Subject: Fanless computer for our terminals

Hello,

We fit out packing halls and ticket desks with control terminals. The small PCs inside them fail when their fans clog, so we want a fanless embedded computer in its own enclosure, 2,000 a year.

It takes a Mini-ITX mainboard (170 x 170 mm, standard holes, its own row of rear sockets, upright memory modules) with a 25 W processor, and a 2.5 inch disk 9.5 mm thick. The board wants ATX power; our adapter gives 12 V, 80 W, on a 5.5 x 2.5 mm plug. The board has its digital display signals only on a header, and we need them on a DVI socket at the rear. The front needs two USB sockets, lights for power and disk, a power button, and a reset that nobody presses by accident.

The computer draws 45 W and must run at that in still air from 0 to 45 °C. It is stored at -20 to 80 °C. The rooms are dry, so it needn't be sealed. It stands on a bench or hangs on M4 wall screws at 100 mm pitch, either end up. With mountings and sockets it may be 260 mm wide, 265 mm deep and 80 mm high, and weigh 3.2 kg.

People are rough with it. Allow 45 N in and out on the display plug, a 100 N downward tug on the power plug, and 15 g when it is set down hard. Our technicians must be able to change the disk with a screwdriver. It has to pass EN 55032 class A.

We aim at a works cost of €150 without mainboard, processor, memory, disk and adapter. Our works does machining, sheet metal, welding, electronics and assembly. We buy mouldings, castings, extrusions, pressings, springs, die-cut parts, plating and paint from regular suppliers.

Regards

# The design

**45 W with nothing to blow it away**

The case has to be the heat sink. A plain box of 199 x 63.4 x 232 mm has about 0.147 m² of surface. At 10 W/m²K for still air and radiation together, it warms by 45 / (10 x 0.147) = 31 K, to 76 °C in 45 °C air. Fins must improve on that, and the heat has to reach them. An office disk rated to 60 °C is out; I take an industrial one rated from -30 to 85 °C.

The other loads are forces. At 15 g the 0.1 kg disk pulls with 15 N. The display plug puts 45 N on its socket, and a tug on the power plug puts 100 N on its jack.

**Fitting everything round the mainboard**

- Length: 1.5 mm behind the board, 170 for the board, 12 for a gap, 40 for a power board and 3 spare make shells of 226.5 mm.
- Width: the inside is 186 mm. The board sits to one side, which leaves 12 mm on the other for the power leads.
- Height: upright memory reaches 51.2 mm above the lower fin tips, so the lid's inner face goes at 54.8 and the body becomes 63.4 high. The disk fits under the same lid, above the low part of the board.

| Choice | Option | At the brief's limits | Result |
|---|---|---|---|
| Case | Closed extruded tube | Boards slide in from the end, which wipes off any filler under the roof; a disk change means drawing everything out | No |
| | Die-cast halves | Two large tools to pay off over 2,000 a year; casting alloy conducts about half as well as 6063 | No |
| | Two open extrusions | Cheap dies, fins included, access from above | Chosen |
| Disk | Beside the board | 235.5 + 70 = 305.5 mm wide, limit 260 | No |
| | Above the board | No extra width | Chosen |
| Processor to lid | Solid aluminium, 55 x 90 x 25 mm | Heat module of 0.43 kg; 63 N on the processor at 15 g | No |
| | Heat pipes | 0.18 kg; 27 N | Chosen |
| Last gap | 1 mm pad, squeezed 10 to 30% | Accepts only 0.7 to 0.9 mm, and some nine heights add up here | No |
| | Dispensed gel | Flows to any gap from 0.2 to 1.5 mm, then stops pressing | Chosen |

The cost aim settles the first choice: extrusion gives walls, fins and screw ports in one pass.

**From the processor to the fins**

A copper block on the processor meets an aluminium spreader, which also collects from both chipset parts. Four 4 mm pipes bend up round a 12 mm radius, three diameters, into a lid plate. Gel fills the nominal 0.8 mm to the lid. For the processor's heat alone its drop is 25 W x 0.0008 / (3.5 x 0.0047) = 1.2 K.

Fixed screws would make the force on the processor a matter of feel. Shoulder screws stop at a set height, so the springs alone decide it:

- rate: 70,000 x 0.7⁴ / (8 x 5.3³ x 4) = 3.5 N/mm
- force: 3.5 x (12.5 - 8.6) = 14 N each, 55 N in all

A steel backplate under the board takes the reaction. It stands on four posts, so pressing the lid down doesn't bend the board.

Each shell has 26 full fins, 5.6 mm high at 4.5 mm pitch. Together they add about 0.11 m², though channels about 2 mm wide won't use all of it. Two rows of slots in each side let inside air drift through.

**A disk that floats but stays cool**

Four silicone grommets hold the disk 1.7 mm clear of its bracket's sides. Rubber insulates, so a soft pad leads the heat to the lid: 2.5 W x 0.0052 / (3 x 0.0012) = 3.6 K.

**Sockets that get pulled**

The D-sub and DVI flanges seat on the rear panel, held by threaded jack posts. Pushing in the display plug loads two posts with 22.5 N each, about 6 MPa in a 4-40 thread. Pulling it out presses the flange against the panel. The power jack screws into a tapped collar, which gives 3 mm of thread in a 1.5 mm panel.

For EN 55032, a conductive foam gasket bonds the other sockets' shields, and the anodising is masked where shells, panels, gasket and socket flanges meet.

The front panel is 4 mm thick, so the switch board's posts press into blind holes and nothing shows outside. The reset button ends 1 mm below the face and takes a pen; the power button stands 1.5 mm proud.

**How each piece is made at 2,000 a year**

| Piece | Material | Process | What it asks of the shape |
|---|---|---|---|
| Two shells | 6063-T6 | Extrude, saw, mill, tap, anodise | Open section, slit screw ports, 2.5 mm of wall behind the ribs |
| Rear panel | 5052-H32, 1.5 mm | Turret punch, anodise | Webs of 1.2 mm or more |
| Front panel | 6061-T6, 4 mm | Mill, anodise | Rounded inside corners |
| Rails | DC01, 1.2 mm | Progressive die, zinc | One bend radius; one part for both sides |
| Spreader, lid plate | 6063-T6, 5 mm | Mill, nickel, solder | Grooves to suit a 4 mm ball mill |
| Processor and northbridge blocks | Copper | Laser, nickel | Flat slabs |
| Southbridge sink | 1050-H14, 2 mm | Laser, bend | One radius |
| Disk bracket | Galvanised DX51D, 1 mm | Laser, bend | One radius |
| Backplate | DC01, 1.5 mm | Laser, drill, zinc | Through cuts only |
| Name strip | 5052-H32, 2 mm | Laser, anodise | Plain rectangle |
| Springs | Stainless 304 wire | Coil | Clear of solid when fitted |
| Pads, film, gasket | Silicone, PET, foam | Steel-rule die | Gasket webs of 3 mm |
| Power, DVI and switch boards | FR4 | Etch, place, solder | Screw holes clear of copper |

Mainboard, processor, memory, disk, pipes, gel, grommets, sockets, posts, pillars, cables, screws and the warning sign are bought.

**Building it from the floor up**

1. Solder the heat module. Fit it to the mainboard with the backplate, springs and southbridge sink.
2. Press 17 posts into the lower shell. Lay in the power pad, power board and mainboard.
3. Fit the rear panel. Its jack posts draw the D-sub stack up to it before the mainboard is screwed down.
4. Stand the front panel in place, plug in the leads from above, and screw down the disk on its bracket.
5. Lay the disk pad, dispense the gel, lower the lid onto the lower shell's tongues and put in the remaining panel screws. Add the name strip, the warning sign on it, and the rails.

**Checked against the brief**

- Size: met. 235.5 mm wide over the rails, 238.5 deep from power button to DVI socket, 69.4 high, against 260, 265 and 80.
- Mass: met by estimate, about 2.7 kg of the 3.2 allowed; to be weighed.
- 45 W at 45 °C without a fan: to be tested. I estimate the case at 71 °C and the disk at 77, against its 85. The processor's temperature is still to be worked out, and the tests must include 0 °C and the wall, either end up.
- Storage at -20 to 80 °C: the disk's rating covers it; the whole computer is to be tested.
- Display plug, 45 N: met in the jack posts, where it adds 6 MPa and brass yields above 100; their tightening torque is to be set within that, and the panel's flexing is to be tested.
- Power plug, 100 N, and the 15 g set-down: to be tested.
- Wall screws: met, either end up, with the screws driven through the 4.5 mm round holes at 100 mm pitch. The keyholes are 146.6 mm apart and don't match that pitch. For hanging on screws already in the wall, they must take the slots' place, 100 mm apart.
- Disk change: missed. Screwdrivers are enough for the screws, but the pad must move to the new disk and fresh gel must go on before the lid is closed. Four upper panel screws free the lid, three more the bracket, and four the disk. The bracket's three need a hex bit, the others a cross-head one. Before release the top shell needs a screwed hatch that lets the disk out on its bracket, with the pad stuck under it, so that the lid and its gel stay put. Its size, and the loss of fins, heat flow and screening, have to be worked out, and the name strip, which lies across the opening, must be cut along the hatch's edge.
- Front controls and guarded reset: met, with two USB sockets, two lights, a power button, and the reset 1 mm deep in a 4.1 mm hole.
- ATX power from 12 V, and the DVI output: each has its own board, but the model lacks their circuits, which must be designed first; to be tested.
- EN 55032: to be tested.
- €150: not costed; quotes and works hours must be added up before release. Extruded shells, one rail for both sides and stock fasteners serve it.

At full load in the hottest room the case is too hot to hold, and whoever leans on it can be burnt. A yellow hot-surface sign therefore sits on the name strip, which is in sight on bench and wall alike. It lies 0.5 mm below the fin tips, out of the way of scrapes, and ahead of the disk bracket, to leave the hatch room. It warns, but the case stays as hot. That hazard is open: the buyer must say whether people can reach the case in use, and if so it needs an airy guard. The disk hatch costs cooling, and the disk has only 8 K in hand, so the 45 W test must be run with the hatch fitted. The model still lacks the hatch and the cut in the name strip.

Some weak spots remain open. The mainboard states no limit for the air round it, so its maker must be asked for one, and that air and the clock cell must be measured on the first sample. The panels cover most of the ends of the lid's fin channels, which then breathe mainly through their open faces; if the 45 W test fails, the panels' top edge must come down from 62.1 to 58.2 mm. The gel must be renewed whenever the lid comes off.

design.py (build123d, millimetres) builds the pieces and their assembly, and ends with product, the parts list, where each made piece names the folder of its shop programs. Its other words: bodies: what moves as one, the first standing still; joins: how the copies of a body hold; joints: a tree, each at 0 in the pose drawn; cables: drawn only; order: each copy with the way it comes from, and how far; show: about six seconds of the product at work; yearly: how many are made in a year; spec: the ratings, loads, sizes and flows of such a product. Part 1 of 2:

FILE: design.py
"""Fanless embedded computer: two finned extrusions, two end panels and wall rails round a Mini-ITX board."""
from math import dist, pi, radians, sin, tan

from build123d import *


# Case. Heights count from the tips of the bottom fins.
width, height, length = 199, 63.4, 226.5
side, corner_r = width / 2, 3
recess = 1.2  # the shoulders lie below the fin tips
root, root_r, floor, wall_x = 5.6, 0.7, 8.6, 93
seam = 38.5
tongue_x, tongue_w, tongue_h, tongue_play = 96, 2, 2, 0.4
fin_pitch, fin_r, fin_taper, fins, first_fin = 4.5, 1, 3.5, 13, 24.75
short_fins, short_fin_tip = 3, 3.2
bead_x, shoulder_x = 82.2, 86.2
strip_w, strip_t, ledge, ledge_in, ledge_out = 38, 2, 2.7, 14.7, 21.5
sign_w, sign_l, sign_r, sign_t, sign_y = 27, 23.4, 1.4, 0.2, 92  # hot-surface sign on the strip, ahead of the disk bracket
rib_pitch, rib_r, rib_taper, rib_depth, first_rib = 3.85, 0.75, 6, 4, 9.9
vent_l, vent_w, vent_pitch, vents = 14, 4, 24, 9
vent_h = first_rib + rib_pitch
port_x, port_h, fix_x, fix_pitch = 90, 6.2, 93.2, 95  # screw ports for the panels; holes in the shoulders for the rails
port_slit, port_tap, port_mouth, fix_tap, fix_drill = 1.3, 10, 4, 4.8, 5.6
spot_d, spot_h = 6, 6.6  # spot faces under the floor posts
m3, m3_core, m3_clear, csk_d = 3, 2.5, 3.4, 5.6
post_d, post_body, knurl_d = 4.2, 5.5, 4.3  # hole, body and knurl (its mean size) of the pressed-in posts

# Panels; places are (across, up) as seen from outside.
rear_t, front_t, front_bevel = 1.5, 4, 2
panel_top, panel_bottom, panel_inside_r = 62.1, 5.2, 1.6
panel_screws = [(x, h) for x in (-port_x, port_x) for h in (port_h, height - port_h)]
din_at, din_hole = [(-77, 24.7), (-77, 39.9)], 11.6
vga_at, com_at, dvi_at = (-39.7, 24.8), (-39.7, 40.7), (18.7, 44.7)
dsub_at, dsub_inserts, dvi_inserts = (vga_at[0], (vga_at[1] + com_at[1]) / 2), 25, 32.6
dsub_posts = [(x + k * dsub_inserts / 2, h) for x, h in (vga_at, com_at) for k in (-1, 1)]
dvi_posts = [(dvi_at[0] + k * dvi_inserts / 2, dvi_at[1]) for k in (-1, 1)]
lan_at, lan_window = (-12.8, 42.3), (16.8, 14)
usb_x, usb_h, usb_window = (lan_at[0], 29), (22.8, 31.1), (14.2, 6)
firewire_at, optical_at, optical_window = (1.5, 24.8), (13.1, 24.4), (10, 8.5)
audio_at, audio_hole = [(x, h) for x in (46.9, 58.9) for h in (24.7, 35.7, 46.7)], 8.4
jack_at, jack_d, jack_pitch, collar_h = (80, 39.2), 8, 0.75, 1.5
dsub_flange, dvi_flange, nose_play = (31, 28.5), 36.8, 0.3  # both flanges seat on the panel
jack_post_af, jack_post_l, jack_post_thread, unc4, unc4_pitch = 4.75, 4.8, 6, 2.8, 0.635  # 4-40 UNC, level with the shells
port_gap, gasket_t, gasket_size, gasket_at = 0.6, 1, (128, 39), (-23.3, 34)  # the other sockets' shields press into the gasket
control_h, led_x, button_x = 44.5, (-62.5, -52.5), (-42.5, -32.5)
led_hole, button_hole, button_travel = 5.4, 4.1, 0.3
reset_l, button_l = 7, 9.5  # reset lies 1 below the face and takes a pen; power stands 1.5 proud
front_usb_at, front_usb_pitch, front_usb_screws = (32, 35), 8.5, 31
pocket_size, pocket_depth, window_r = (44, 21), 2, 1.1

# Rails
lift, rail_t, rail_l, rail_span, rail_in, rail_corner = 6, 1.2, 221, 235.5, 86.5, 2
rail_r = 0.6  # inside the bends
wall_hole, wall_x_holes, wall_pitch = 4.5, 108.5, 100
slot_y, slot_l, key_y, key_l, key_d = 42.3, 20, 73.3, 18, 10

# Boards
board_setback, pcb_t, post_l, post_shank = 1.5, 1.6, 8, 1.8
board_h = floor + post_l
board_top = board_h + pcb_t
itx, itx_right = 170, 81
itx_holes = [(itx_right - x, y) for x, y in ((6.35, 10.16), (163.83, 33.02), (6.35, 165.1), (163.83, 165.1))]  # Mini-ITX
memory_x, memory_y, memory_seat = (-73, -64), 99, 3
memory_l, memory_t, memory_notch = 133.35, 1.27, 16.3  # DDR2 DIMM
pci_at, cell_at = (75, 82), (56, 48)
north_at, south_at, chip_h, lan_top = (-26, 90), (28, 78), 2.5, 50.1
atx_at, mini_fit_h, mini_fit_pitch = (44, 164.5), 12.8, 4.2
usb_header_at, sata_at, panel_header_at, dvi_header_at = (25, 154), (44, 154), (63, 154), (18.7, 50)  # upright plugs stand ahead of the disk
dvi_size, dvi_middle, dvi_link_y, dvi_face, dvi_axis = (37, 34), (0, 16.4), 28, -1.2, 4.9  # the socket's flange and axis, from its board
dvi_pegs = [(9.5, 1.3), (15.4, 4.6)]
power_at, power_size, short_post_l = (13.5, 202), (140, 40), 4
power_h = floor + short_post_l
power_screws = [(k * fin_pitch, y) for k in (-14.5, 0.5, 14.5) for y in (-15.5, 15.5)]
power_posts = [(power_at[0] + x, power_at[1] + y) for x, y in power_screws]
inlet_at, outlet_at, disk_outlet_at = (63, -2), (atx_at[0] - power_at[0], -12.5), (-9, -15)  # the outlet is in line with the ATX socket
power_pad, power_pad_at = (48, 22, 5), (-30, 4)  # from both converters to the floor, squeezed by a fifth
switch_at, switch_size, switch_screws, switch_header_at = (-41.5, control_h), (76, 14), [(-33, 0), (33, 0)], (22, 0)
switch_gap, stud_depth, led_leads = short_post_l, 2.5, 2.54
switch_posts = [(switch_at[0] + x, control_h) for x, _ in switch_screws]

# Heat module
cpu_at, cpu_w, cpu_seat, cpu_top = (-26, 138), 35, 20.5, 22.5
chip_top = board_top + chip_h
block_w, block_t, north_block_w, north_block_t = 32, 1.5, 20, 2.5
plate_w, plate_t, spreader_l, lid_plate_l = 55, 5, 105, 90
pillar_l, pillar_af, pillar_thread = 20, 5, 5
spreader_h = cpu_top + block_t
spreader_top = spreader_h + plate_t
lid_plate_top = spreader_top + pillar_l + plate_t
pipe_d, pipe_l, pipe_x, pipe_turn_y = 4, 200, (-9, -3, 3, 9), 29
pipe_r = (pillar_l + pipe_d) / 2
cpu_pitch, access_d, spring_hole = 41, 7.5, 4.5
cpu_screws = [(x * cpu_pitch / 2, y * cpu_pitch / 2) for x in (-1, 1) for y in (-1, 1)]
heat_pillars = [(x * cpu_pitch / 2, y) for x in (-1, 1) for y in (-9, 9)]
sink_screws = [(cpu_pitch / 2, south_at[1] - cpu_at[1] + y) for y in (-9, 9)]
gel_t, gel_w = height - floor - lid_plate_top, 20  # gel flows to any gap from 0.2 to 1.5, and then presses no more
sink_t, sink_w, sink_r, sink_slope, sink_start, sink_run, sink_end = 2, 30, 2, 45, -7, 10, 48
sink_drop = spreader_top - chip_top - gel_t
backplate_t, backplate_w, backplate_window, film_t, backplate_post = 1.5, 38, 26, 0.5, 8
backplate_h = board_h - film_t - backplate_t
rest_l = backplate_h - floor  # the backplate stands on four posts, so that the mainboard stays flat under the lid
rest_posts = [(cpu_at[0] + x, cpu_at[1] + y) for k in (-16, 16) for x, y in ((k, 0), (0, k))]
spring_seat = backplate_h + backplate_post
shoulder_d, shoulder_l = 4, 15
spring_d, spring_wire, spring_free = 6, 0.7, 12.5
spring_l = spring_seat + shoulder_l - spreader_top

# Disk
disk_at, disk_w, disk_l, disk_t = (44, 90), 69.85, 100, 9.5
disk_holes, disk_hole_h = (disk_l / 2 - 14, disk_l / 2 - 90.6), 3  # SFF-8201
tall_pillar_l, bracket_t, bracket_r, bracket_depth, grommet_drop = 35, 1, 1, 15, 8.5
bracket_h = board_h + tall_pillar_l
grommet_d, grommet_neck, grommet_lip, squeezed_lip = 9, 6, 2, 1.7
flange_x, disk_shoulder = disk_w / 2 + squeezed_lip, bracket_t + 2 * squeezed_lip
disk_h = bracket_h - grommet_drop - disk_hole_h
bracket_y, flange_l, bracket_window, notch_y = 15, 122, (56, 84), 51  # the ears fork round the mainboard's plugs
bracket_screws, ear_w, tab_w = [(-31, 86), (31, 86), (40.5, -60)], 14, 18
bracket_posts = [(disk_at[0] + x, disk_at[1] + y) for x, y in bracket_screws]
foot_at, foot_t = (lan_at[0] - disk_at[0], 15 - disk_at[1]), 2  # the long tab's foot damps it on the network socket
disk_pad, disk_pad_at = (30, 40, 6), (10, 20)  # from the disk to the lid; it bears within the three pillars
floor_posts = itx_holes + bracket_posts
all_posts = floor_posts + power_posts + rest_posts
board_y = board_setback - length / 2
on_floor = (Align.CENTER, Align.CENTER, Align.MIN)


def rounded(corners):
    """A face from (x, y, radius) corners."""
    with BuildSketch() as shape:
        Polygon(*[c[:2] for c in corners], align=None)
        for radius in sorted({c[2] for c in corners} - {0}):
            places = [c[:2] for c in corners if c[2] == radius]
            fillet([v for v in shape.vertices() if min(dist((v.X, v.Y), p) for p in places) < 0.001], radius)
    return shape.sketch


def mirrored(half):
    return half + [(-x, y, r) for x, y, r in reversed(half)]


def rib(at, tip, base, radius, taper):
    """Corners (across, depth, radius) of a tapered rib with a round tip."""
    apex = tip + radius - radius / sin(radians(taper))
    half = (base - apex) * tan(radians(taper))
    return [(at - half, base, root_r), (at, apex, radius), (at + half, base, root_r)]


def shell_corners(wall_h, tongue):
    """Half of a shell's section, from the middle out along the fins, up the wall and back along the floor."""
    half = [c for k in range(short_fins) for c in rib((k + 0.5) * fin_pitch, short_fin_tip, root, fin_r, fin_taper)]
    lip = strip_w / 2 + 0.2
    half += [(ledge_in - 0.2, root, root_r), (ledge_in, ledge, 0.5), (lip, ledge, 0.2), (lip, recess, 0.4), (ledge_out, recess, 0.8), (ledge_out + 0.3, root, root_r)]
    half += [c for k in range(fins) for c in rib(first_fin + k * fin_pitch, 0, root, fin_r, fin_taper)]
    half += [(bead_x - 0.5, root, root_r), (bead_x, 0, corner_r), (shoulder_x, 0, 0.6), (shoulder_x, recess, 0.3), (side, recess, corner_r)]
    last = int((wall_h - first_rib) / rib_pitch)
    flank = rib(0, 0, rib_depth, rib_r, rib_taper)[2][0]
    low, high = first_rib - rib_pitch, first_rib + last * rib_pitch
    half += [(side, low + rib_r, rib_r), (side - rib_depth, low + flank, root_r)]
    half += [(side - d, h, r) for k in range(last) if k != 1  # the vents lie where the second rib is left out
             for h, d, r in rib(first_rib + k * rib_pitch, 0, rib_depth, rib_r, rib_taper)]
    half += [(side - rib_depth, high - flank, root_r), (side, high - rib_r, rib_r), (side, wall_h, 0.4)]
    play = 0 if tongue else tongue_play
    a, b = tongue_x + tongue_w / 2 + play, tongue_x - tongue_w / 2 - play
    end = wall_h + tongue_h if tongue else wall_h - tongue_h - play
    return half + [(a, wall_h, 0.4), (a, end, 0.5), (b, end, 0.5), (b, wall_h, 0.4), (wall_x, wall_h, 0.4), (wall_x, floor, 1)]


def shell_section(wall_h, tongue):
    with BuildSketch() as section:
        add(rounded(mirrored(shell_corners(wall_h, tongue))))
        with Locations((-port_x, port_h), (port_x, port_h)):
            Circle(m3_core / 2, mode=Mode.SUBTRACT)
            Rectangle(port_slit, floor, align=(Align.CENTER, Align.MIN), mode=Mode.SUBTRACT)
    return section.sketch


def shell(wall_h, tongue, posts=()):
    """A shell lying on its fins."""
    with BuildPart() as part:
        with BuildSketch(Plane.XZ):
            add(shell_section(wall_h, tongue))
        extrude(amount=length / 2, both=True)
        with BuildSketch(Plane.YZ):
            with Locations((0, vent_h)), GridLocations(vent_pitch, 0, vents, 1):
                SlotOverall(vent_l, vent_w)
        extrude(amount=side, both=True, mode=Mode.SUBTRACT)
        with Locations(*[Plane((x, k * length / 2, port_h), z_dir=(0, k, 0)) for x in (-port_x, port_x) for k in (-1, 1)]):
            CounterSinkHole(m3 / 2, port_mouth / 2, port_tap, counter_sink_angle=90)
        with Locations((0, 0, recess)), GridLocations(2 * fix_x, fix_pitch, 2, 3):
            Cylinder(m3 / 2, fix_tap, align=on_floor, mode=Mode.SUBTRACT)
            Cylinder(m3_core / 2, fix_drill, align=on_floor, mode=Mode.SUBTRACT)
        if posts:
            with Locations(*[(x, board_y + y) for x, y in posts]):
                Cylinder(spot_d / 2, spot_h, align=on_floor, mode=Mode.SUBTRACT)
                Cylinder(post_d / 2, floor, align=on_floor, mode=Mode.SUBTRACT)
    return part.part


def make_bottom_chassis():
    return shell(seam, True, all_posts)


def make_top_chassis():
    return shell(height - seam, False)


def make_name_strip():
    with BuildPart() as part:
        Box(strip_w, length - 0.5, strip_t, align=on_floor)
    return part.part


def make_warning_sign():
    """Hot surface, upright for whoever faces the front panel. Its black print is drawn as openings."""
    half_w, half_l = sign_w / 2, sign_l / 2
    wave = [(0.6 * sin(k * pi / 3.5) + edge, k) for edge, steps in ((0.5, range(8)), (-0.5, range(7, -1, -1))) for k in steps]
    with BuildPart() as part:
        with BuildSketch():
            add(rounded([(0, -half_l, sign_r), (half_w, half_l, sign_r), (-half_w, half_l, sign_r)]))
            with Locations((0, 8.6)):
                Rectangle(12, 1.4, mode=Mode.SUBTRACT)
            with GridLocations(3.6, 0, 3, 1):
                Polygon(*wave, align=None, mode=Mode.SUBTRACT)
        extrude(amount=sign_t)
    return part.part


# The right half of a panel's outline: cut back below to leave the fin channels open, and a little on top.
panel_foot = [(bead_x - 0.7, panel_bottom, panel_inside_r), (bead_x, 0, corner_r), (side, 0, corner_r)]
panel_ear = [(side, height, corner_r), (bead_x + 1, height, 1), (bead_x - 0.3, panel_top, panel_inside_r)]


def panel_outline():
    return rounded(mirrored(panel_foot + panel_ear))


def bevel_outline():
    return rounded(mirrored(panel_foot + panel_ear[:1]))


def d_shape(w, h, r, angle=80):
    with BuildSketch() as shape:
        Trapezoid(w, h, angle, rotation=180)
        fillet(shape.vertices(), r)
    return shape.sketch


def d_window(w, h, inserts, angle=80):
    """The opening for a D-shaped shell, with ears over its 4-40 UNC inserts."""
    with BuildSketch() as shape:
        add(d_shape(w, h, 2.2, angle))
        SlotCenterToCenter(inserts, 3.2)
    return shape.sketch


def keyed(w, h, cut):
    """A rectangle with its lower corners cut off."""
    with BuildSketch() as shape:
        Rectangle(w, h)
        chamfer(shape.vertices().group_by(Axis.Y)[0], cut)
    return shape.sketch


def shaped_windows():
    """Openings of the rear panel that are neither round nor square, and their places."""
    return [(d_window(20, 11, dsub_inserts), [vga_at, com_at]), (d_window(27, 10, dvi_inserts, 90), [dvi_at]), (keyed(7.6, 12.5, 2.2), [firewire_at])]


def make_rear_panel():
    with BuildPart() as part:
        with BuildSketch():
            add(panel_outline())
            for window, places in shaped_windows():
                with Locations(*places):
                    add(window, mode=Mode.SUBTRACT)
            for size, place in ((lan_window, lan_at), (optical_window, optical_at)):
                with Locations(place):
                    Rectangle(*size, mode=Mode.SUBTRACT)
            with Locations(*[(x, h) for x in usb_x for h in usb_h]):
                RectangleRounded(*usb_window, window_r, mode=Mode.SUBTRACT)
            for d, places in ((din_hole, din_at), (audio_hole, audio_at)):
                with Locations(*places):
                    Circle(d / 2, mode=Mode.SUBTRACT)
        extrude(amount=rear_t)
        with Locations((*jack_at, -collar_h)):  # tapped collar for the DC jack
            Cylinder((jack_d + rear_t) / 2, collar_h, align=on_floor)
            Hole(jack_d / 2)
        with Locations(*[(x, h, rear_t) for x, h in panel_screws]):
            CounterSinkHole(m3_clear / 2, csk_d / 2, counter_sink_angle=90)
    return part.part


def make_gasket():
    with BuildPart() as part:
        with BuildSketch():
            with Locations(gasket_at):
                RectangleRounded(*gasket_size, 2)
            with Locations(*din_at):
                Circle(din_hole / 2, mode=Mode.SUBTRACT)
            usb_pair, usb_middle = (usb_window[0], usb_window[1] + usb_h[1] - usb_h[0]), sum(usb_h) / 2
            for size, place in ((dsub_flange, dsub_at), ((dvi_size[0] + 1, 12.4), (dvi_at[0], dvi_at[1] - 1)), (usb_pair, (usb_x[1], usb_middle)),
                                (usb_pair, (usb_x[0], usb_middle)), ((usb_window[0], 4), (usb_x[0], lan_at[1] - lan_window[1] / 2)),
                                (lan_window, lan_at), ((7, 12), firewire_at), (optical_window, optical_at)):
                with Locations(place):
                    Rectangle(*size, mode=Mode.SUBTRACT)
        extrude(amount=gasket_t)
    return part.part


def front_usb_places(across, up):
    return [(front_usb_at[0] + k * across / 2, front_usb_at[1] + k * up / 2) for k in (-1, 1)]


def make_front_panel():
    with BuildPart() as part:
        with BuildSketch():
            add(bevel_outline())
        extrude(amount=front_t)
        chamfer(part.edges().group_by(Axis.Z)[-1], front_bevel)
        extrude(panel_outline(), amount=front_t, both=True, mode=Mode.INTERSECT)
        with BuildSketch():
            with Locations(*front_usb_places(0, front_usb_pitch)):
                RectangleRounded(*usb_window, window_r)
            for d, places in ((led_hole, led_x), (button_hole, button_x)):
                with Locations(*[(x, control_h) for x in places]):
                    Circle(d / 2)
        extrude(amount=front_t, mode=Mode.SUBTRACT)
        with BuildSketch(), Locations(front_usb_at):
            SlotOverall(*pocket_size)
        extrude(amount=pocket_depth, mode=Mode.SUBTRACT)
        with Locations(*switch_posts):
            Cylinder(post_d / 2, stud_depth, align=on_floor, mode=Mode.SUBTRACT)
        with Locations(*[(x, h, front_t) for x, h in panel_screws + front_usb_places(front_usb_screws, 0)]):
            CounterSinkHole(m3_clear / 2, csk_d / 2, counter_sink_angle=90)
    return part.part


def wall_flange_holes():
    """Round holes, slots and keyholes for M4 wall screws."""
    with BuildSketch() as holes:
        with GridLocations(0, wall_pitch, 1, 3):
            Circle(wall_hole / 2)
        with GridLocations(0, 2 * slot_y, 1, 2):
            SlotOverall(slot_l, wall_hole, rotation=90)
        with GridLocations(0, 2 * key_y, 1, 2):
            SlotOverall(key_l, wall_hole, rotation=90)
            Circle(key_d / 2)
    return holes.sketch


def make_rail():
    top, web = lift + rail_t, side - rail_t
    with BuildPart() as part:
        with BuildSketch(Plane.XZ):
            add(rounded([(rail_in, lift, 0), (web, lift, rail_r), (web, 0, rail_r + rail_t), (rail_span / 2, 0, 0),
                         (rail_span / 2, rail_t, 0), (side, rail_t, rail_r), (side, top, rail_r + rail_t), (rail_in, top, 0)]))
        extrude(amount=rail_l / 2, both=True)
        ends = part.edges().filter_by(Axis.Z).group_by(Axis.X)
        fillet(ends[0] + ends[-1], rail_corner)
        with BuildSketch():
            with Locations((wall_x_holes, 0)):
                add(wall_flange_holes())
            with Locations((fix_x, 0)), GridLocations(0, fix_pitch, 1, 3):
                Circle(m3_clear / 2)
        extrude(amount=top, mode=Mode.SUBTRACT)
    return part.part


# Heat module
def grooved_plate(long, end, holes):
    """A plate with its pipe grooves up; holes are (diameter, places)."""
    with BuildPart() as part:
        with Locations((0, end - long / 2)):
            Box(plate_w, long, plate_t, align=on_floor)
        with BuildSketch(Plane.XZ), Locations(*[(x, plate_t) for x in pipe_x]):
            SlotOverall(2 * pipe_d, pipe_d, rotation=90)
        extrude(amount=long, both=True, mode=Mode.SUBTRACT)
        for d, places in holes:
            with Locations(*places):
                Hole(d / 2)
    return part.part


def make_heat_spreader():
    return grooved_plate(spreader_l, plate_w / 2, [(spring_hole, cpu_screws), (m3, heat_pillars + sink_screws)])


def make_lid_plate():
    with BuildPart() as part:
        add(grooved_plate(lid_plate_l, lid_plate_l / 2, [(access_d, cpu_screws)]), rotation=(0, 180, 0))
        with Locations(*heat_pillars):
            CounterSinkHole(m3_clear / 2, csk_d / 2, counter_sink_angle=90)
    return part.part


def slab(w, long, t, holes=()):
    with BuildPart() as part:
        with BuildSketch():
            RectangleRounded(w, long, 2)
            if holes:
                with Locations(*holes):
                    Circle(access_d / 2 + 1, mode=Mode.SUBTRACT)
        extrude(amount=t)
    return part.part


def make_processor_block():
    return slab(block_w, block_w, block_t)


def make_northbridge_block():
    return slab(north_block_w, north_block_w, north_block_t)


def make_power_pad():
    return slab(*power_pad)


def make_disk_pad():
    return slab(*disk_pad)


def make_heat_pipe():
    upper = pipe_turn_y + lid_plate_l / 2
    lower = pipe_l - upper - pi * pipe_r
    with BuildPart() as part:
        with BuildLine(Plane.YZ):
            Line((-lower, 0), (0, 0))
            ThreePointArc((0, 0), (pipe_r, pipe_r), (0, 2 * pipe_r))
            Line((0, 2 * pipe_r), (-upper, 2 * pipe_r))
        with BuildSketch(Plane.XZ.offset(lower)):
            Circle((pipe_d - 0.05) / 2)
        sweep()
    return part.part

def make_southbridge_sink():
    low = sink_run + sink_drop / tan(radians(sink_slope))
    shift, outer = sink_t * tan(radians(sink_slope / 2)), sink_r + sink_t
    with BuildPart() as part:
        with BuildSketch(Plane.XZ):
            add(rounded([(sink_start, 0, 0), (sink_run, 0, sink_r), (low, -sink_drop, outer), (sink_end, -sink_drop, 0), (sink_end, sink_t - sink_drop, 0),
                         (low + shift, sink_t - sink_drop, sink_r), (sink_run + shift, sink_t, outer), (sink_start, sink_t, 0)]))
        extrude(amount=sink_w / 2, both=True)
        ends = part.edges().filter_by(Axis.Z).group_by(Axis.X)
        fillet(ends[0] + ends[-1], 2)
        with Locations(*[(0, cpu_at[1] + y - south_at[1]) for _, y in sink_screws]):
            Hole(m3_clear / 2)
    return part.part


def backplate_shape(t, hole):
    with BuildPart() as part:
        with BuildSketch():
            Rectangle(backplate_w, backplate_w)
            for angle in (45, -45):
                SlotCenterToCenter(cpu_pitch * 2 ** 0.5, 12, rotation=angle)
            RectangleRounded(backplate_window, backplate_window, 2, mode=Mode.SUBTRACT)
            with Locations(*cpu_screws):
                Circle(hole / 2, mode=Mode.SUBTRACT)
        extrude(amount=t)
    return part.part


def make_backplate():
    return backplate_shape(backplate_t, post_d)


def make_backplate_film():
    return backplate_shape(film_t, 5)


def turned(*steps, bore=0):
    """A round piece from (diameter, from z, to z) steps."""
    with BuildPart() as part:
        for d, z0, z1 in steps:
            with Locations((0, 0, z0)):
                Cylinder(d / 2, z1 - z0, align=on_floor)
        if bore:
            Hole(bore / 2)
    return part.part


def make_spring():
    return turned((spring_d, 0, spring_l), bore=spring_d - 2 * spring_wire)

# Disk and bracket
def bracket_top():
    """The frame, with three ears and the long tab."""
    half, (ear_x, ear_y), (x, y) = flange_x - bracket_r, *bracket_screws[1:]
    with BuildSketch() as top:
        with Locations((0, (y + ear_y) / 2)):
            Rectangle(2 * half, ear_y - y)
        with Locations((0, ear_y)):
            RectangleRounded(2 * (2 * ear_x - half), 2 * (ear_y - notch_y), 3, mode=Mode.SUBTRACT)
        with Locations(*bracket_screws[:2]):
            Circle(half - ear_x)
        with Locations(((x + foot_at[0]) / 2, y)):
            SlotCenterToCenter(x - foot_at[0], ear_w)
        with Locations((foot_at[0], (foot_at[1] + y) / 2)):
            RectangleRounded(tab_w, y - foot_at[1] + ear_w, 3)
        RectangleRounded(*bracket_window, 3, mode=Mode.SUBTRACT)
        with Locations(*bracket_screws):
            Circle(m3_clear / 2, mode=Mode.SUBTRACT)
    return top.sketch


def make_disk_bracket():
    start, out = flange_x - bracket_r, flange_x + bracket_t
    with BuildPart() as part:
        with BuildSketch(Plane.XZ.offset(-bracket_y)):
            add(rounded([(start - 2, 0, 0), (flange_x, 0, bracket_r), (flange_x, -bracket_depth, 0), (out, -bracket_depth, 0),
                         (out, bracket_t, bracket_r + bracket_t), (start - 2, bracket_t, 0)]))
            mirror(about=Plane.YZ)
        extrude(amount=flange_l / 2, both=True)
        extrude(bracket_top(), amount=bracket_t, dir=(0, 0, 1))
        with BuildSketch(Plane.YZ), Locations(*[(y, -grommet_drop) for y in disk_holes]):
            Circle(grommet_neck / 2)
        extrude(amount=out, both=True, mode=Mode.SUBTRACT)
    return part.part


def make_disk():
    with BuildPart() as part:
        with BuildSketch():
            RectangleRounded(disk_w, disk_l, 2)
        extrude(amount=disk_t)
        with BuildSketch(Plane.YZ.offset(-disk_w / 2), Plane.YZ.offset(disk_w / 2 - 4)), Locations(*[(y, disk_hole_h) for y in disk_holes]):
            Circle(m3 / 2)
        extrude(amount=4, mode=Mode.SUBTRACT)
    return part.part


def make_grommet():
    neck_end = grommet_lip + bracket_t
    return turned((grommet_d, 0, grommet_lip), (grommet_neck, grommet_lip, neck_end), (grommet_d, neck_end, neck_end + grommet_lip), bore=shoulder_d)


def make_foot():
    with BuildPart() as part:
        Cone(3.35, 4, foot_t, align=(Align.CENTER, Align.CENTER, Align.MAX))
    return part.part


# Bare boards
def bare_board(size, *holes, middle=(0, 0)):
    """Holes are (diameter, places)."""
    with BuildPart() as part:
        with BuildSketch():
            with Locations(middle):
                RectangleRounded(*size, 1)
            for d, places in holes:
                with Locations(*places):
                    Circle(d / 2, mode=Mode.SUBTRACT)
        extrude(amount=pcb_t)
    return part.part


def make_power_board():
    return bare_board(power_size, (3.2, power_screws))


def make_dvi_board():
    return bare_board(dvi_size, (2, [(k * x, y) for x, y in dvi_pegs for k in (-1, 1)]), middle=dvi_middle)


def make_switch_board():
    return bare_board(switch_size, (3.2, switch_screws), (0.9, [(x - switch_at[0] + k * led_leads / 2, 0) for x in led_x for k in (-1, 1)]))


# The bought mainboard. Its sockets are drawn in the rear panel's frame, with their faces at z = 0.
def make_mainboard():
    """Board, slots and headers, with the Mini-ITX holes and four for the cooler."""
    with BuildPart() as part:
        with Locations((itx_right - itx / 2, itx / 2)):
            Box(itx, itx, pcb_t, align=on_floor)
        slots = [((x, memory_y), (6.5, 140, 6)) for x in memory_x] + [(pci_at, (9, 85, 14)), (cpu_at, (38, 38, cpu_seat + 0.8 - board_top))]
        headers = [(atx_at, (43.2, 9.6, mini_fit_h)), (sata_at, (14, 6, 8)), (usb_header_at, (13, 5, 8)), (panel_header_at, (13, 5, 8)), (dvi_header_at, (34, 4, 6))]
        for place, size in slots + headers:
            with Locations((*place, pcb_t)):
                Box(*size, align=on_floor)
        with Locations(*[(x, memory_y, pcb_t + memory_seat) for x in memory_x]):
            Box(memory_t + 0.1, memory_l + 0.2, 4, align=on_floor, mode=Mode.SUBTRACT)
        end, catch = memory_l / 2 + 0.2, memory_notch + 0.1
        latch = [(end, 0), (end + 1.2, 0), (end + 1.2, catch + 2.5), (end, catch + 2.5), (end - 0.8, catch), (end, catch)]
        with BuildSketch(*[Plane((x, memory_y, pcb_t + memory_seat), x_dir=(0, k, 0), z_dir=(k, 0, 0)) for x in memory_x for k in (-1, 1)]):
            Polygon(*latch, align=None)
        extrude(amount=2, both=True)
        with Locations((*cpu_at, cpu_seat - board_h)):
            Box(cpu_w + 0.2, cpu_w + 0.2, 1, align=on_floor, mode=Mode.SUBTRACT)
        with Locations((*cell_at, pcb_t)):  # clock cell in its holder
            Cylinder(11, 5, align=on_floor)
        round_cpu = [(cpu_at[0] + x, cpu_at[1] + y) for x, y in cpu_screws]
        for d, places in ((4, itx_holes), (5, round_cpu)):
            with Locations(*places):
                Hole(d / 2)
    return part.part


def chip(size, die, high):
    with BuildPart() as part:
        Box(size, size, high - 0.8, align=on_floor)
        Box(die, die, high, align=on_floor)
    return part.part


def make_memory_module():
    with BuildPart() as part:
        Box(memory_t, memory_l, 30, align=on_floor)
        with Locations((0, 0, 11)), GridLocations(0, 15.5, 1, 8):
            Box(3.7, 11, 13, align=on_floor)
        with Locations((0, 0, memory_notch)), GridLocations(0, memory_l, 1, 2):
            Box(memory_t, 4.6, 3, align=on_floor, mode=Mode.SUBTRACT)
    return part.part


def housing(x, w, top, deep):
    """A socket's body, standing on the mainboard."""
    with BuildPart() as part:
        with Locations((x, board_top)):
            Box(w, top - board_top, deep, align=(Align.CENTER, Align.MIN, Align.MAX))
    return part.part


def usb_mouths(places):
    """USB type A: 12.5 x 5.1 round an 11.1 x 1.85 tongue."""
    with BuildSketch() as mouths:
        with Locations(*places):
            RectangleRounded(12.5, 5.1, 0.5)
            with Locations((0, 1)):
                Rectangle(11.1, 1.85, mode=Mode.SUBTRACT)
    return mouths.sketch


def make_din_stack():
    with BuildPart() as part:
        add(housing(din_at[0][0], 14, 47, 21))
        with Locations(*din_at):  # the mouths reach through the panel
            Cylinder(din_hole / 2 - nose_play, port_gap + rear_t, align=on_floor)
        with BuildSketch(Plane.XY.offset(port_gap + rear_t)), Locations(*din_at):  # 6-pin mini-DIN, for a 9.5 plug
            Circle(4.9)
            Circle(4.1, mode=Mode.SUBTRACT)
            with Locations((0, 1.4)):
                Rectangle(1.7, 2.3)
            with Locations(*[(k * x, y) for x, y in ((2, 1.7), (2.5, -0.8), (1, -2.8)) for k in (-1, 1)]):
                Circle(0.55)
        extrude(amount=-6, mode=Mode.SUBTRACT)
    return part.part


def make_dsub_stack():
    with BuildPart() as part:
        add(housing(dsub_at[0], dsub_flange[0], dsub_at[1] + dsub_flange[1] / 2, 18))
        with BuildSketch():
            with Locations(com_at):  # DE-9 plug
                add(d_shape(18.7, 9.3, 2.6))
                add(d_shape(17.6, 8.3, 2.1), mode=Mode.SUBTRACT)
                with Locations(*[(2.77 * (k - (n - 1) / 2), y) for n, y in ((5, 1.42), (4, -1.42)) for k in range(n)]):
                    Circle(0.5)
            with Locations(vga_at):  # DE-15 socket
                add(d_shape(17, 7.9, 2.3))
                with Locations((-0.57, 1.98), (0.57, 0), (-0.57, -1.98)), GridLocations(2.29, 0, 5, 1):
                    Circle(0.6, mode=Mode.SUBTRACT)
        extrude(amount=6.3)
        with Locations(*dsub_posts):
            Hole(unc4 / 2, jack_post_thread)
    return part.part


def make_network_stack():
    with BuildPart() as part:
        add(housing(lan_at[0], 19, lan_top, 27))
        with BuildSketch(), Locations((lan_at[0], lan_at[1] - 5.3)):  # RJ-45, for an 11.7 plug
            for size in ((11.9, 7), (6.3, 9), (4.1, 11)):
                Rectangle(*size, align=(Align.CENTER, Align.MIN))
        extrude(amount=-14, mode=Mode.SUBTRACT)
        with BuildSketch(Plane.YZ.offset(lan_at[0] - 3.8)), Locations((lan_at[1] - 5.3, 0)):  # eight contacts
            Polygon((0, -2), (0, -14), (3.6, -14), align=None)
        contact = extrude(amount=0.45, mode=Mode.PRIVATE)
        with Locations(*[(1.02 * k, 0) for k in range(8)]):
            add(contact)
        with BuildSketch(), Locations((lan_at[0], lan_at[1] + 4)), GridLocations(11.8, 0, 2, 1):  # link lights
            Rectangle(3.6, 2.4)
        extrude(amount=0.6, taper=45)
        extrude(usb_mouths([(usb_x[0], h) for h in usb_h]), amount=-9, mode=Mode.SUBTRACT)
    return part.part


def make_usb_stack():
    with BuildPart() as part:
        add(housing(usb_x[1], 15, 35, 17))
        extrude(usb_mouths([(usb_x[1], h) for h in usb_h]), amount=-9, mode=Mode.SUBTRACT)
    return part.part


def make_firewire_socket():
    with BuildPart() as part:
        add(housing(firewire_at[0], 8.4, 31.5, 14))
        with BuildSketch(), Locations(firewire_at):  # IEEE 1394, 6-pin
            add(keyed(5.6, 10.4, 1.6))
            Rectangle(2, 6.6, mode=Mode.SUBTRACT)
        extrude(amount=-8, mode=Mode.SUBTRACT)
    return part.part


def make_optical_socket():
    with BuildPart() as part:
        add(housing(optical_at[0], 10.6, 29.3, 14))
        with Locations(optical_at):
            Box(*[size - 2 * nose_play for size in optical_window], port_gap + rear_t, align=on_floor)
        mouth = Plane.XY.offset(port_gap + rear_t)
        with BuildSketch(mouth), Locations(optical_at):  # square S/PDIF mouth, its shutter closed
            add(keyed(6.3, 6.8, 1))
            SlotOverall(8, 2)
        extrude(amount=-0.5, mode=Mode.SUBTRACT)
        with BuildSketch(mouth), Locations(optical_at):
            Rectangle(0.3, 6.8)
            with GridLocations(0, 2, 1, 2):
                Rectangle(6.3, 0.3)
        extrude(amount=-0.8, mode=Mode.SUBTRACT)
    return part.part


def make_audio_stack():
    with BuildPart() as part:
        add(housing((audio_at[0][0] + audio_at[-1][0]) / 2, 24, 52.5, 22))
        with Locations(*audio_at):  # 3.5 jacks
            Cone(3.9, 3.1, 4.1, align=on_floor)
            with Locations((0, 0, 4.1)):
                CounterSinkHole(1.8, 2.3, 15, counter_sink_angle=90)
    return part.part


# Other bought parts
def make_dvi_socket():
    """DVI-I, on its board."""
    with BuildPart() as part:
        Box(dvi_flange, 2 * dvi_axis, 9.3, align=(Align.CENTER, Align.CENTER, Align.MAX))
        with BuildSketch():
            add(d_shape(24.3, 8, 1.5, 85))
            with Locations((-2.86, 0)), GridLocations(1.905, 1.905, 8, 3):
                Rectangle(1.3, 1.3, mode=Mode.SUBTRACT)
            with Locations((8.25, 0)):
                Rectangle(4.6, 0.5, mode=Mode.SUBTRACT)
                Rectangle(0.5, 4.6, mode=Mode.SUBTRACT)
                with GridLocations(2.54, 2.54, 2, 2):
                    Rectangle(1.1, 1.1, mode=Mode.SUBTRACT)
        extrude(amount=6.5)
        with GridLocations(dvi_inserts, 0, 2, 1):
            Hole(unc4 / 2, jack_post_thread)
    return part.part


def make_dc_jack():
    """Barrel 5.5 x 2.5; its flange seats at z = 0."""
    nose = collar_h + rear_t + 4.3
    with BuildPart() as part:
        Cylinder(jack_d / 2, nose, align=on_floor)
        with BuildSketch():
            RegularPolygon(5, 6, major_radius=False)
        extrude(amount=-7)
        with Locations((0, 0, nose)):
            CounterSinkHole(2.85, 3.3, 10, counter_sink_angle=90)
        with Locations((0, 0, nose - 10)):
            Cylinder(1.25, 8, align=on_floor)
        with Locations((0, 0, -9)), GridLocations(5, 0, 2, 1):  # solder lugs
            Box(0.5, 2.5, 4)
    return part.part


def make_front_usb():
    with BuildPart() as part:
        with BuildSketch():
            SlotCenterToCenter(front_usb_screws, 9)
            with GridLocations(front_usb_screws, 0, 2, 1):
                Circle(m3 / 2, mode=Mode.SUBTRACT)
        extrude(amount=-9)
        Box(19, 18, 26, align=(Align.CENTER, Align.CENTER, Align.MAX))
        extrude(usb_mouths([(0, k * front_usb_pitch / 2) for k in (-1, 1)]), amount=-9, mode=Mode.SUBTRACT)
    return part.part


def make_switch():
    with BuildPart() as part:
        Box(6, 6, 3.5, align=on_floor)
        with Locations((0, 0, 3.5)):
            Hole(1.8, 1.5 + button_travel)
    return part.part


def button(long):
    return turned((3.5, 2, long))


def make_led():
    with BuildPart() as part:
        add(turned((5.8, 0, 1), (5, 1, 8.6)))
        fillet(part.edges().sort_by(Axis.Z)[-1], 2.45)
        with Locations((0, 0, -2)), GridLocations(led_leads, 0, 2, 1):
            Box(0.5, 0.5, 4)
    return part.part


def with_recess(screw):
    """A screw with a cross recess in its head."""
    with BuildPart() as part:
        add(screw)
        with BuildSketch(Plane.XY.offset(screw.bounding_box().max.Z)):
            Rectangle(2.8, 0.8)
            Rectangle(0.8, 2.8)
        extrude(amount=-1.1, mode=Mode.SUBTRACT)
    return part.part


def pan_screw(long):
    with BuildPart() as part:
        add(turned((m3, -long, 0), (5.6, 0, 2.4)))
        fillet(part.edges().sort_by(Axis.Z)[-1], 1.3)
    return with_recess(part.part)


def flat_screw(long):
    with BuildPart() as part:
        Cone(m3 / 2, csk_d / 2, (csk_d - m3) / 2, align=(Align.CENTER, Align.CENTER, Align.MAX))
        add(turned((m3, -long, 0)))
    return with_recess(part.part)


def button_screw(long):
    with BuildPart() as part:
        add(turned((m3, -long, 0), (5.7, 0, 1.65)))
        fillet(part.edges().sort_by(Axis.Z)[-1], 1.4)
        with BuildSketch(Plane.XY.offset(1.65)):
            RegularPolygon(1, 6, major_radius=False)
        extrude(amount=-1.1, mode=Mode.SUBTRACT)
    return part.part


def shoulder_screw(thread, shoulder):
    return with_recess(turned((m3, -thread, 0), (shoulder_d, 0, shoulder), (7, shoulder, shoulder + 1.5)))


def pillar(long, af=pillar_af, d=m3, stud=pillar_thread, deep=8):
    """A hexagon with a thread in its top and a stud below."""
    with BuildPart() as part:
        with BuildSketch():
            RegularPolygon(af / 2, 6, major_radius=False, rotation=30)
        extrude(amount=long)
        add(turned((d, -stud, 0)))
        with Locations((0, 0, long)):
            Hole(d / 2, deep)
    return part.part


def knurled_post(long):
    return turned((knurl_d, -post_shank, 0), (post_body, 0, long), bore=m3)


# Frames of the assembly
inside = Pos(0, board_y, lift)
rear = Plane((0, -length / 2, lift), x_dir=(1, 0, 0), z_dir=(0, -1, 0)).location
front = Plane((0, length / 2, lift), x_dir=(-1, 0, 0), z_dir=(0, 1, 0)).location
sockets, cpu, disk = rear * Pos(0, 0, -port_gap), inside * Pos(*cpu_at), inside * Pos(*disk_at, bracket_h)
power = inside * Pos(*power_at, power_h + pcb_t)
dvi = inside * Pos(dvi_at[0], -board_setback - dvi_face, dvi_at[1] - dvi_axis)
switch_top = front * Pos(0, control_h, -switch_gap)
rail_fixings = [Pos(x, k * fix_pitch, lift) * Rot(180, 0, 0) for x in (fix_x, -fix_x) for k in (-1, 0, 1)]
grommets = [disk * Pos(k * disk_w / 2, y, -grommet_drop) * Rot(0, k * 90, 0) for k in (-1, 1) for y in disk_holes]


def at(frame, places, z):
    return [frame * Pos(x, y, z) for x, y in places]


if __name__ == "__main__":
    rail, memory, pipe, spring, chip_gel = make_rail(), make_memory_module(), make_heat_pipe(), make_spring(), slab(gel_w, gel_w, gel_t)
    jack_post = pillar(jack_post_l, jack_post_af, unc4, jack_post_thread, jack_post_l - 0.5)
    pan, flat, low_head = pan_screw(6), flat_screw(10), button_screw(6)
    short_pillar, tall_pillar, washer = pillar(pillar_l), pillar(tall_pillar_l), turned((7, 0, 0.5), bore=3.2)
    assembly = Compound(children=[
        Pos(0, 0, lift) * make_bottom_chassis(),  # Bottom chassis-1
        Pos(0, 0, lift + height) * Rot(0, 180, 0) * make_top_chassis(),  # Top chassis-1
        Pos(0, 0, lift + height - ledge) * make_name_strip(),  # Name strip-1
        Pos(0, sign_y, lift + height - ledge + strip_t) * make_warning_sign(),  # Warning sign-1
        rear * make_rear_panel(),  # Rear panel-1
        rear * Pos(0, 0, -gasket_t) * make_gasket(),  # Port gasket-1
        *[p * jack_post for p in at(rear, dsub_posts + dvi_posts, rear_t)],  # Jack post
        front * make_front_panel(),  # Front panel-1
        *[p * flat for p in at(rear, panel_screws, rear_t) + at(front, panel_screws, front_t)],  # Panel screw
        *[Rot(0, 0, a) * rail for a in (0, 180)],  # Rail
        *[p * washer for p in rail_fixings],  # Rail washer
        *[p * Pos(0, 0, 0.5) * washer for p in rail_fixings],  # Spring washer
        *[p * Pos(0, 0, 1) * pan for p in rail_fixings],  # Rail screw
        *[p * knurled_post(post_l) for p in at(inside, floor_posts, floor)],  # Floor post
        *[p * knurled_post(short_post_l) for p in at(inside, power_posts, floor)],  # Power post
        *[p * knurled_post(rest_l) for p in at(inside, rest_posts, floor)],  # Rest post
        inside * Pos(0, 0, board_h) * make_mainboard(),  # Mainboard-1
        inside * Pos(*cpu_at, cpu_seat) * chip(cpu_w, 13, cpu_top - cpu_seat),  # Processor-1
        inside * Pos(*north_at, board_top) * chip(35, 11, chip_h),  # Northbridge-1
        inside * Pos(*south_at, board_top) * chip(31, 26, chip_h),  # Southbridge-1
        *[inside * Pos(x, memory_y, board_top + memory_seat) * memory for x in memory_x],  # Memory module
        sockets * make_din_stack(),  # Mini-DIN stack-1
        rear * make_dsub_stack(),  # D-sub stack-1
        sockets * make_network_stack(),  # Network stack-1
        sockets * make_firewire_socket(),  # 1394 socket-1
        sockets * make_optical_socket(),  # Optical socket-1
        sockets * make_usb_stack(),  # USB stack-1
        sockets * make_audio_stack(),  # Audio stack-1
        *[p * pan for p in at(inside, itx_holes, board_top) + at(power, power_screws, 0)],  # Board screw
        cpu * Pos(0, 0, backplate_h) * make_backplate(),  # Backplate-1
        cpu * Pos(0, 0, board_h - film_t) * make_backplate_film(),  # Backplate film-1
        *[p * turned((post_d, 0, backplate_post), bore=m3) for p in at(cpu, cpu_screws, backplate_h)],  # Backplate post
        cpu * Pos(0, 0, cpu_top) * make_processor_block(),  # Processor block-1
        inside * Pos(*north_at, spreader_h - north_block_t) * make_northbridge_block(),  # Northbridge block-1
        cpu * Pos(0, 0, spreader_h) * make_heat_spreader(),  # Heat spreader-1
        *[cpu * Pos(x, pipe_turn_y, spreader_top - pipe_d / 2) * pipe for x in pipe_x],  # Heat pipe
        *[p * short_pillar for p in at(cpu, heat_pillars, spreader_top)],  # Pillar
        cpu * Pos(0, 0, lid_plate_top) * make_lid_plate(),  # Lid plate-1
        *[p * flat for p in at(cpu, heat_pillars, lid_plate_top)],  # Lid plate screw
        cpu * Pos(0, 0, lid_plate_top) * slab(plate_w, lid_plate_l, gel_t, cpu_screws),  # Lid thermal gel-1
        *[p * chip_gel for p in at(inside, (north_at, south_at), chip_top)],  # Chip thermal gel
        *[p * spring for p in at(cpu, cpu_screws, spreader_top)],  # Spring
        *[p * shoulder_screw(5, shoulder_l) for p in at(cpu, cpu_screws, spring_seat)],  # Spring screw
        inside * Pos(cpu_at[0] + sink_screws[0][0], south_at[1], spreader_top) * make_southbridge_sink(),  # Southbridge sink-1
        *[p * pan for p in at(cpu, sink_screws, spreader_top + sink_t)],  # Sink screw

        dvi * Pos(0, 0, -pcb_t) * make_dvi_board(),  # DVI board-1
        rear * Pos(*dvi_at) * make_dvi_socket(),  # DVI socket-1
        power * Pos(0, 0, -pcb_t) * make_power_board(),  # Power board-1
        power * Pos(*power_pad_at, -pcb_t - (short_post_l + power_pad[2]) / 2) * make_power_pad(),  # Power thermal pad-1
        *[p * tall_pillar for p in at(inside, bracket_posts, board_h)],  # Tall pillar
        disk * make_disk_bracket(),  # Disk bracket-1
        disk * Pos(*foot_at) * make_foot(),  # Bracket foot-1
        *[p * Pos(0, 0, squeezed_lip - grommet_lip) * make_grommet() for p in grommets],  # Grommet
        disk * Pos(0, 0, disk_h - bracket_h) * make_disk(),  # Disk-1
        disk * Pos(*disk_pad_at, disk_h + disk_t - bracket_h) * make_disk_pad(),  # Disk thermal pad-1
        *[p * shoulder_screw(3, disk_shoulder) for p in grommets],  # Disk screw
        *[p * low_head for p in at(disk, bracket_screws, bracket_t)],  # Bracket screw
        rear * Pos(*jack_at, -collar_h) * make_dc_jack(),  # DC jack-1
        front * Pos(*front_usb_at, pocket_depth) * make_front_usb(),  # Front USB socket-1
        *[p * flat for p in at(front, front_usb_places(front_usb_screws, 0), front_t)],  # USB screw
        *[p * Rot(180, 0, 0) * knurled_post(switch_gap) for p in at(front, switch_posts, 0)],  # Panel post
        switch_top * Pos(switch_at[0], 0, -pcb_t) * make_switch_board(),  # Switch board-1

        switch_top * Pos(button_x[0], 0) * make_switch(),  # Reset switch-1
        switch_top * Pos(button_x[0], 0) * button(reset_l),  # Reset button-1
        switch_top * Pos(button_x[1], 0) * make_switch(),  # Switch-1
        switch_top * Pos(button_x[1], 0) * button(button_l),  # Button-1
        switch_top * Pos(led_x[0], 0) * make_led(),  # Power LED-1
        switch_top * Pos(led_x[1], 0) * make_led(),  # Disk LED-1
        *[p * Rot(180, 0, 0) * pan for p in at(front, switch_posts, -switch_gap - pcb_t)],  # Switch board screw
    ])


def copies(name, last, first=1):
    return [f"{name}-{k}" for k in range(first, last + 1)]


def made(folder, material, finish):
    return {"folder": folder, "material": material, "finish": finish}


def thread(male, start, end, d=m3, pitch=0.5):
    return {"male": male, "d": d, "pitch": pitch, "from": start, "to": end}


def bought(name, material, finish, grams, *threads):
    return {"bought": name, "material": material, "finish": finish, "grams": grams, "threads": list(threads)}


def of_mainboard(material, finish, grams, *threads):
    """A part that comes on the bought mainboard."""
    return bought("Mini-ITX mainboard", material, finish, grams, *threads)


def hex_pillar(long):
    return bought(f"hex spacer M3 x {long}, male-female", "brass", "brass", long / 7,
                  thread(True, [0, 0, 0], [0, 0, -pillar_thread]), thread(False, [0, 0, long], [0, 0, long - 8]))


def press_in(long):
    return bought(f"press-in standoff M3 x {long}, knurled shank", "steel", "zinc steel", long / 7, thread(False, [0, 0, long], [0, 0, -post_shank]))


def inserts(places):
    return [thread(False, [x, y, 0], [x, y, -jack_post_thread], unc4, unc4_pitch) for x, y in places]


def poured(names):
    return {"put": names, "in_place": "poured"}


def put(names, way=None, travel=30):
    return {"put": names, "from": way, "travel": travel} if way else {"put": names}


def cable(d, finish, *through):
    """Points are (frame, place, direction), the directions in the product's axes."""
    return {"d": d, "finish": finish, "through": [["case", list((frame * Pos(*p)).position), way] for frame, p, way in through]}


up, down, back, ahead, left, right = [0, 0, 1], [0, 0, -1], [0, -1, 0], [0, 1, 0], [-1, 0, 0], [1, 0, 0]
on_board = inside * Pos(0, 0, board_top)
flat_head = bought("countersunk screw M3x10, low head 5.6 x 1.3", "steel", "zinc steel", 0.5, thread(True, [0, 0, -1.3], [0, 0, -10]))
pan_head = {"bought": "ISO7045 M3x6"}
reset_switch, tact_switch = (f"tactile switch 6 x 6 x {long}, 3.5 N, 12 V 50 mA" for long in (reset_l, button_l))
gel = "thermal gap filler gel from a cartridge, 3.5 W/mK"
pressed_posts = copies("Floor post", len(floor_posts)) + copies("Power post", len(power_posts)) + copies("Rest post", len(rest_posts))
soldered_on = ["Northbridge-1", "Southbridge-1", "Mini-DIN stack-1", "D-sub stack-1", "Network stack-1", "1394 socket-1",
               "Optical socket-1", "USB stack-1", "Audio stack-1"]

product = {
    "name": "Fanless embedded computer",
    "yearly": 2000,
    "pieces": {
        "Bottom chassis": made("bottom_chassis", "aluminium 6063-T6", "aluminium"),
        "Top chassis": made("top_chassis", "aluminium 6063-T6", "aluminium"),
        "Name strip": made("name_strip", "aluminium 5052-H32", "aluminium"),
        "Rear panel": made("rear_panel", "aluminium 5052-H32", "aluminium"),
        "Front panel": made("front_panel", "aluminium 6061-T6", "aluminium"),
        "Rail": made("rail", "steel DC01", "zinc steel"),
        "Heat spreader": made("heat_spreader", "aluminium 6063-T6", "nickel"),
        "Lid plate": made("lid_plate", "aluminium 6063-T6", "nickel"),
        "Processor block": made("processor_block", "copper", "nickel"),
        "Northbridge block": made("northbridge_block", "copper", "nickel"),
        "Southbridge sink": made("southbridge_sink", "aluminium 1050-H14", "aluminium"),
        "Power thermal pad": made("power_pad", "silicone", "light blue rubber"),  # both pads: filled gel, 3 W/mK, 0.03 MPa at a fifth
        "Disk thermal pad": made("disk_pad", "silicone", "light blue rubber"),
        "Port gasket": made("gasket", "foam", "grey rubber"),  # nickel-copper plated, conductive right through
        "Backplate": made("backplate", "steel DC01", "zinc steel"),
        "Backplate film": made("backplate_film", "PET", "black plastic"),
        "Spring": made("spring", "stainless steel 304", "stainless steel"),  # hard-drawn spring wire; 14 N each as fitted
        "Disk bracket": made("disk_bracket", "galvanised steel DX51D", "zinc steel"),
        "Power board": made("power_board", "FR4", "green plastic"),
        "DVI board": made("dvi_board", "FR4", "green plastic"),
        "Switch board": made("switch_board", "FR4", "green plastic"),
        "Mainboard": of_mainboard("FR4", "green plastic", 220),
        "Processor": bought("mobile processor 25 W", "FR4", "dark grey plastic", 6),  # locked in its socket, with thermal grease on its die
        "Northbridge": of_mainboard("FR4", "dark grey plastic", 5),
        "Southbridge": of_mainboard("epoxy", "black plastic", 4),
        "Memory module": bought("DDR2 DIMM 1 GB, 2 W, to 95 C", "FR4", "dark green plastic", 18),
        "Mini-DIN stack": of_mainboard("PBT-GF30 V0", "dark grey plastic", 10),
        "D-sub stack": of_mainboard("steel", "steel", 22, *inserts(dsub_posts)),
        "Network stack": of_mainboard("steel", "steel", 18),
        "1394 socket": of_mainboard("steel", "steel", 3),
        "Optical socket": of_mainboard("PBT-GF30 V0", "dark grey plastic", 2),
        "USB stack": of_mainboard("steel", "steel", 5),
        "Audio stack": of_mainboard("PBT-GF30 V0", "grey plastic", 14),
        "DVI socket": bought("DVI-I socket, right angle", "steel", "steel", 8, *inserts([(k * dvi_inserts / 2, 0) for k in (-1, 1)])),
        "Jack post": bought("jack post 4-40 UNC, hex 4.75 x 4.8, with locking patch", "brass", "nickel", 0.8,
                            thread(True, [0, 0, 0], [0, 0, -jack_post_thread], unc4, unc4_pitch),
                            thread(False, [0, 0, jack_post_l], [0, 0, 0.5], unc4, unc4_pitch)),
        "DC jack": bought("DC jack 5.5 x 2.5, 12 V 8 A, M8x0.75 bush with locking patch, with lead", "brass", "nickel", 6,
                          thread(True, [0, 0, 0], [0, 0, 7], jack_d, jack_pitch)),
        "Front USB socket": bought("twin USB A panel socket with lead", "PVC", "black plastic", 20,
                                   *[thread(False, [k * front_usb_screws / 2, 0, 0], [k * front_usb_screws / 2, 0, -9]) for k in (-1, 1)]),
        "Switch": bought(tact_switch, "PA6", "black plastic", 0.3),
        "Button": bought(tact_switch, "PA6", "black plastic", 0.1),
        "Reset switch": bought(reset_switch, "PA6", "black plastic", 0.3),
        "Reset button": bought(reset_switch, "PA6", "black plastic", 0.1),
        "Power LED": bought("LED 5 mm green, 2 V 0.02 W", "epoxy", "green plastic", 0.3),
        "Disk LED": bought("LED 5 mm red, 2 V 0.02 W", "epoxy", "red plastic", 0.3),
        "Disk": bought("2.5 inch SATA hard disk, industrial, -30 to 85 C, 5 V 2.5 W", "aluminium", "dark grey paint", 100,
                       *[thread(False, [k * disk_w / 2, y, disk_hole_h], [k * (disk_w / 2 - 4), y, disk_hole_h]) for k in (-1, 1) for y in disk_holes]),
        "Grommet": bought("anti-vibration grommet 4 x 6 x 9, 45 Shore A", "silicone", "blue rubber", 0.3),
        "Bracket foot": {"bought": "FOOT 8x2"},
        "Warning sign": bought("self-adhesive warning sign ISO 7010-W017, hot surface, 25 mm", "PET", "yellow plastic", 0.1),
        "Heat pipe": bought("heat pipe 4 x 200", "copper", "copper", 8),
        "Lid thermal gel": bought(f"{gel}, 4 ml", "silicone", "pink rubber", 12),
        "Chip thermal gel": bought(f"{gel}, 0.4 ml", "silicone", "pink rubber", 1),
        "Pillar": hex_pillar(pillar_l),
        "Tall pillar": hex_pillar(tall_pillar_l),
        "Floor post": press_in(post_l), "Power post": press_in(short_post_l), "Rest post": press_in(round(rest_l)), "Panel post": press_in(switch_gap),
        "Backplate post": {"bought": "STANDOFF M3x8"},  # self-clinching; its flush head, which takes the spring's pull, isn't drawn
        "Spring screw": bought("heat sink shoulder screw M3, shoulder 4 x 15", "steel", "zinc steel", 2, thread(True, [0, 0, 0], [0, 0, -5])),
        "Disk screw": bought("disk shoulder screw M3, shoulder 4 x 4.4, with locking patch", "steel", "zinc steel", 1, thread(True, [0, 0, 0], [0, 0, -3])),
        "Panel screw": flat_head, "Lid plate screw": flat_head, "USB screw": flat_head,
        "Rail screw": pan_head, "Board screw": pan_head, "Sink screw": pan_head, "Switch board screw": pan_head,
        "Bracket screw": {"bought": "ISO7380 M3x6"},
        "Rail washer": {"bought": "ISO7089 M3"},
        "Spring washer": {"bought": "DIN137 M3"},
    },
    "bodies": {"case": [], "reset button": ["Reset button-1"], "power button": ["Button-1"]},
    "joints": [{"name": name, "type": "slide", "on": "case", "moves": f"{name} button", "at": list((switch_top * Pos(x, 0)).position),
                "axis": back, "range": [0, button_travel]} for name, x in zip(("reset", "power"), button_x)],
    "joins": [
        *[[post, "Bottom chassis-1", "press"] for post in pressed_posts],
        *[[post, "Backplate-1", "press"] for post in copies("Backplate post", 4)],
        *[[post, "Front panel-1", "press"] for post in copies("Panel post", 2)],
        *[[pipe, plate, "solder"] for pipe in copies("Heat pipe", 4) for plate in ("Heat spreader-1", "Lid plate-1")],
        *[[part, "Switch board-1", "solder"] for part in ("Reset switch-1", "Switch-1", "Power LED-1", "Disk LED-1")],
        *[[part, "Mainboard-1", "solder"] for part in soldered_on],
        *[[module, "Mainboard-1", "snap"] for module in copies("Memory module", 2)],
        # Blocks and plates are nickel-plated, and then soldered in a jig.
        ["Processor block-1", "Heat spreader-1", "solder"], ["Northbridge block-1", "Heat spreader-1", "solder"],
        ["DVI socket-1", "DVI board-1", "solder"],
        # Strip, sign, film, gasket and foot are self-adhesive, and pads and gel cling by their own tack
        ["Warning sign-1", "Name strip-1", "glue"],
        ["Name strip-1", "Top chassis-1", "glue"], ["Backplate film-1", "Backplate-1", "glue"], ["Port gasket-1", "Rear panel-1", "glue"],
        ["Bracket foot-1", "Disk bracket-1", "glue"], ["Power thermal pad-1", "Bottom chassis-1", "glue"], ["Disk thermal pad-1", "Disk-1", "glue"],
        ["Lid thermal gel-1", "Lid plate-1", "glue"], ["Chip thermal gel-1", "Northbridge-1", "glue"], ["Chip thermal gel-2", "Southbridge-1", "glue"],
    ],
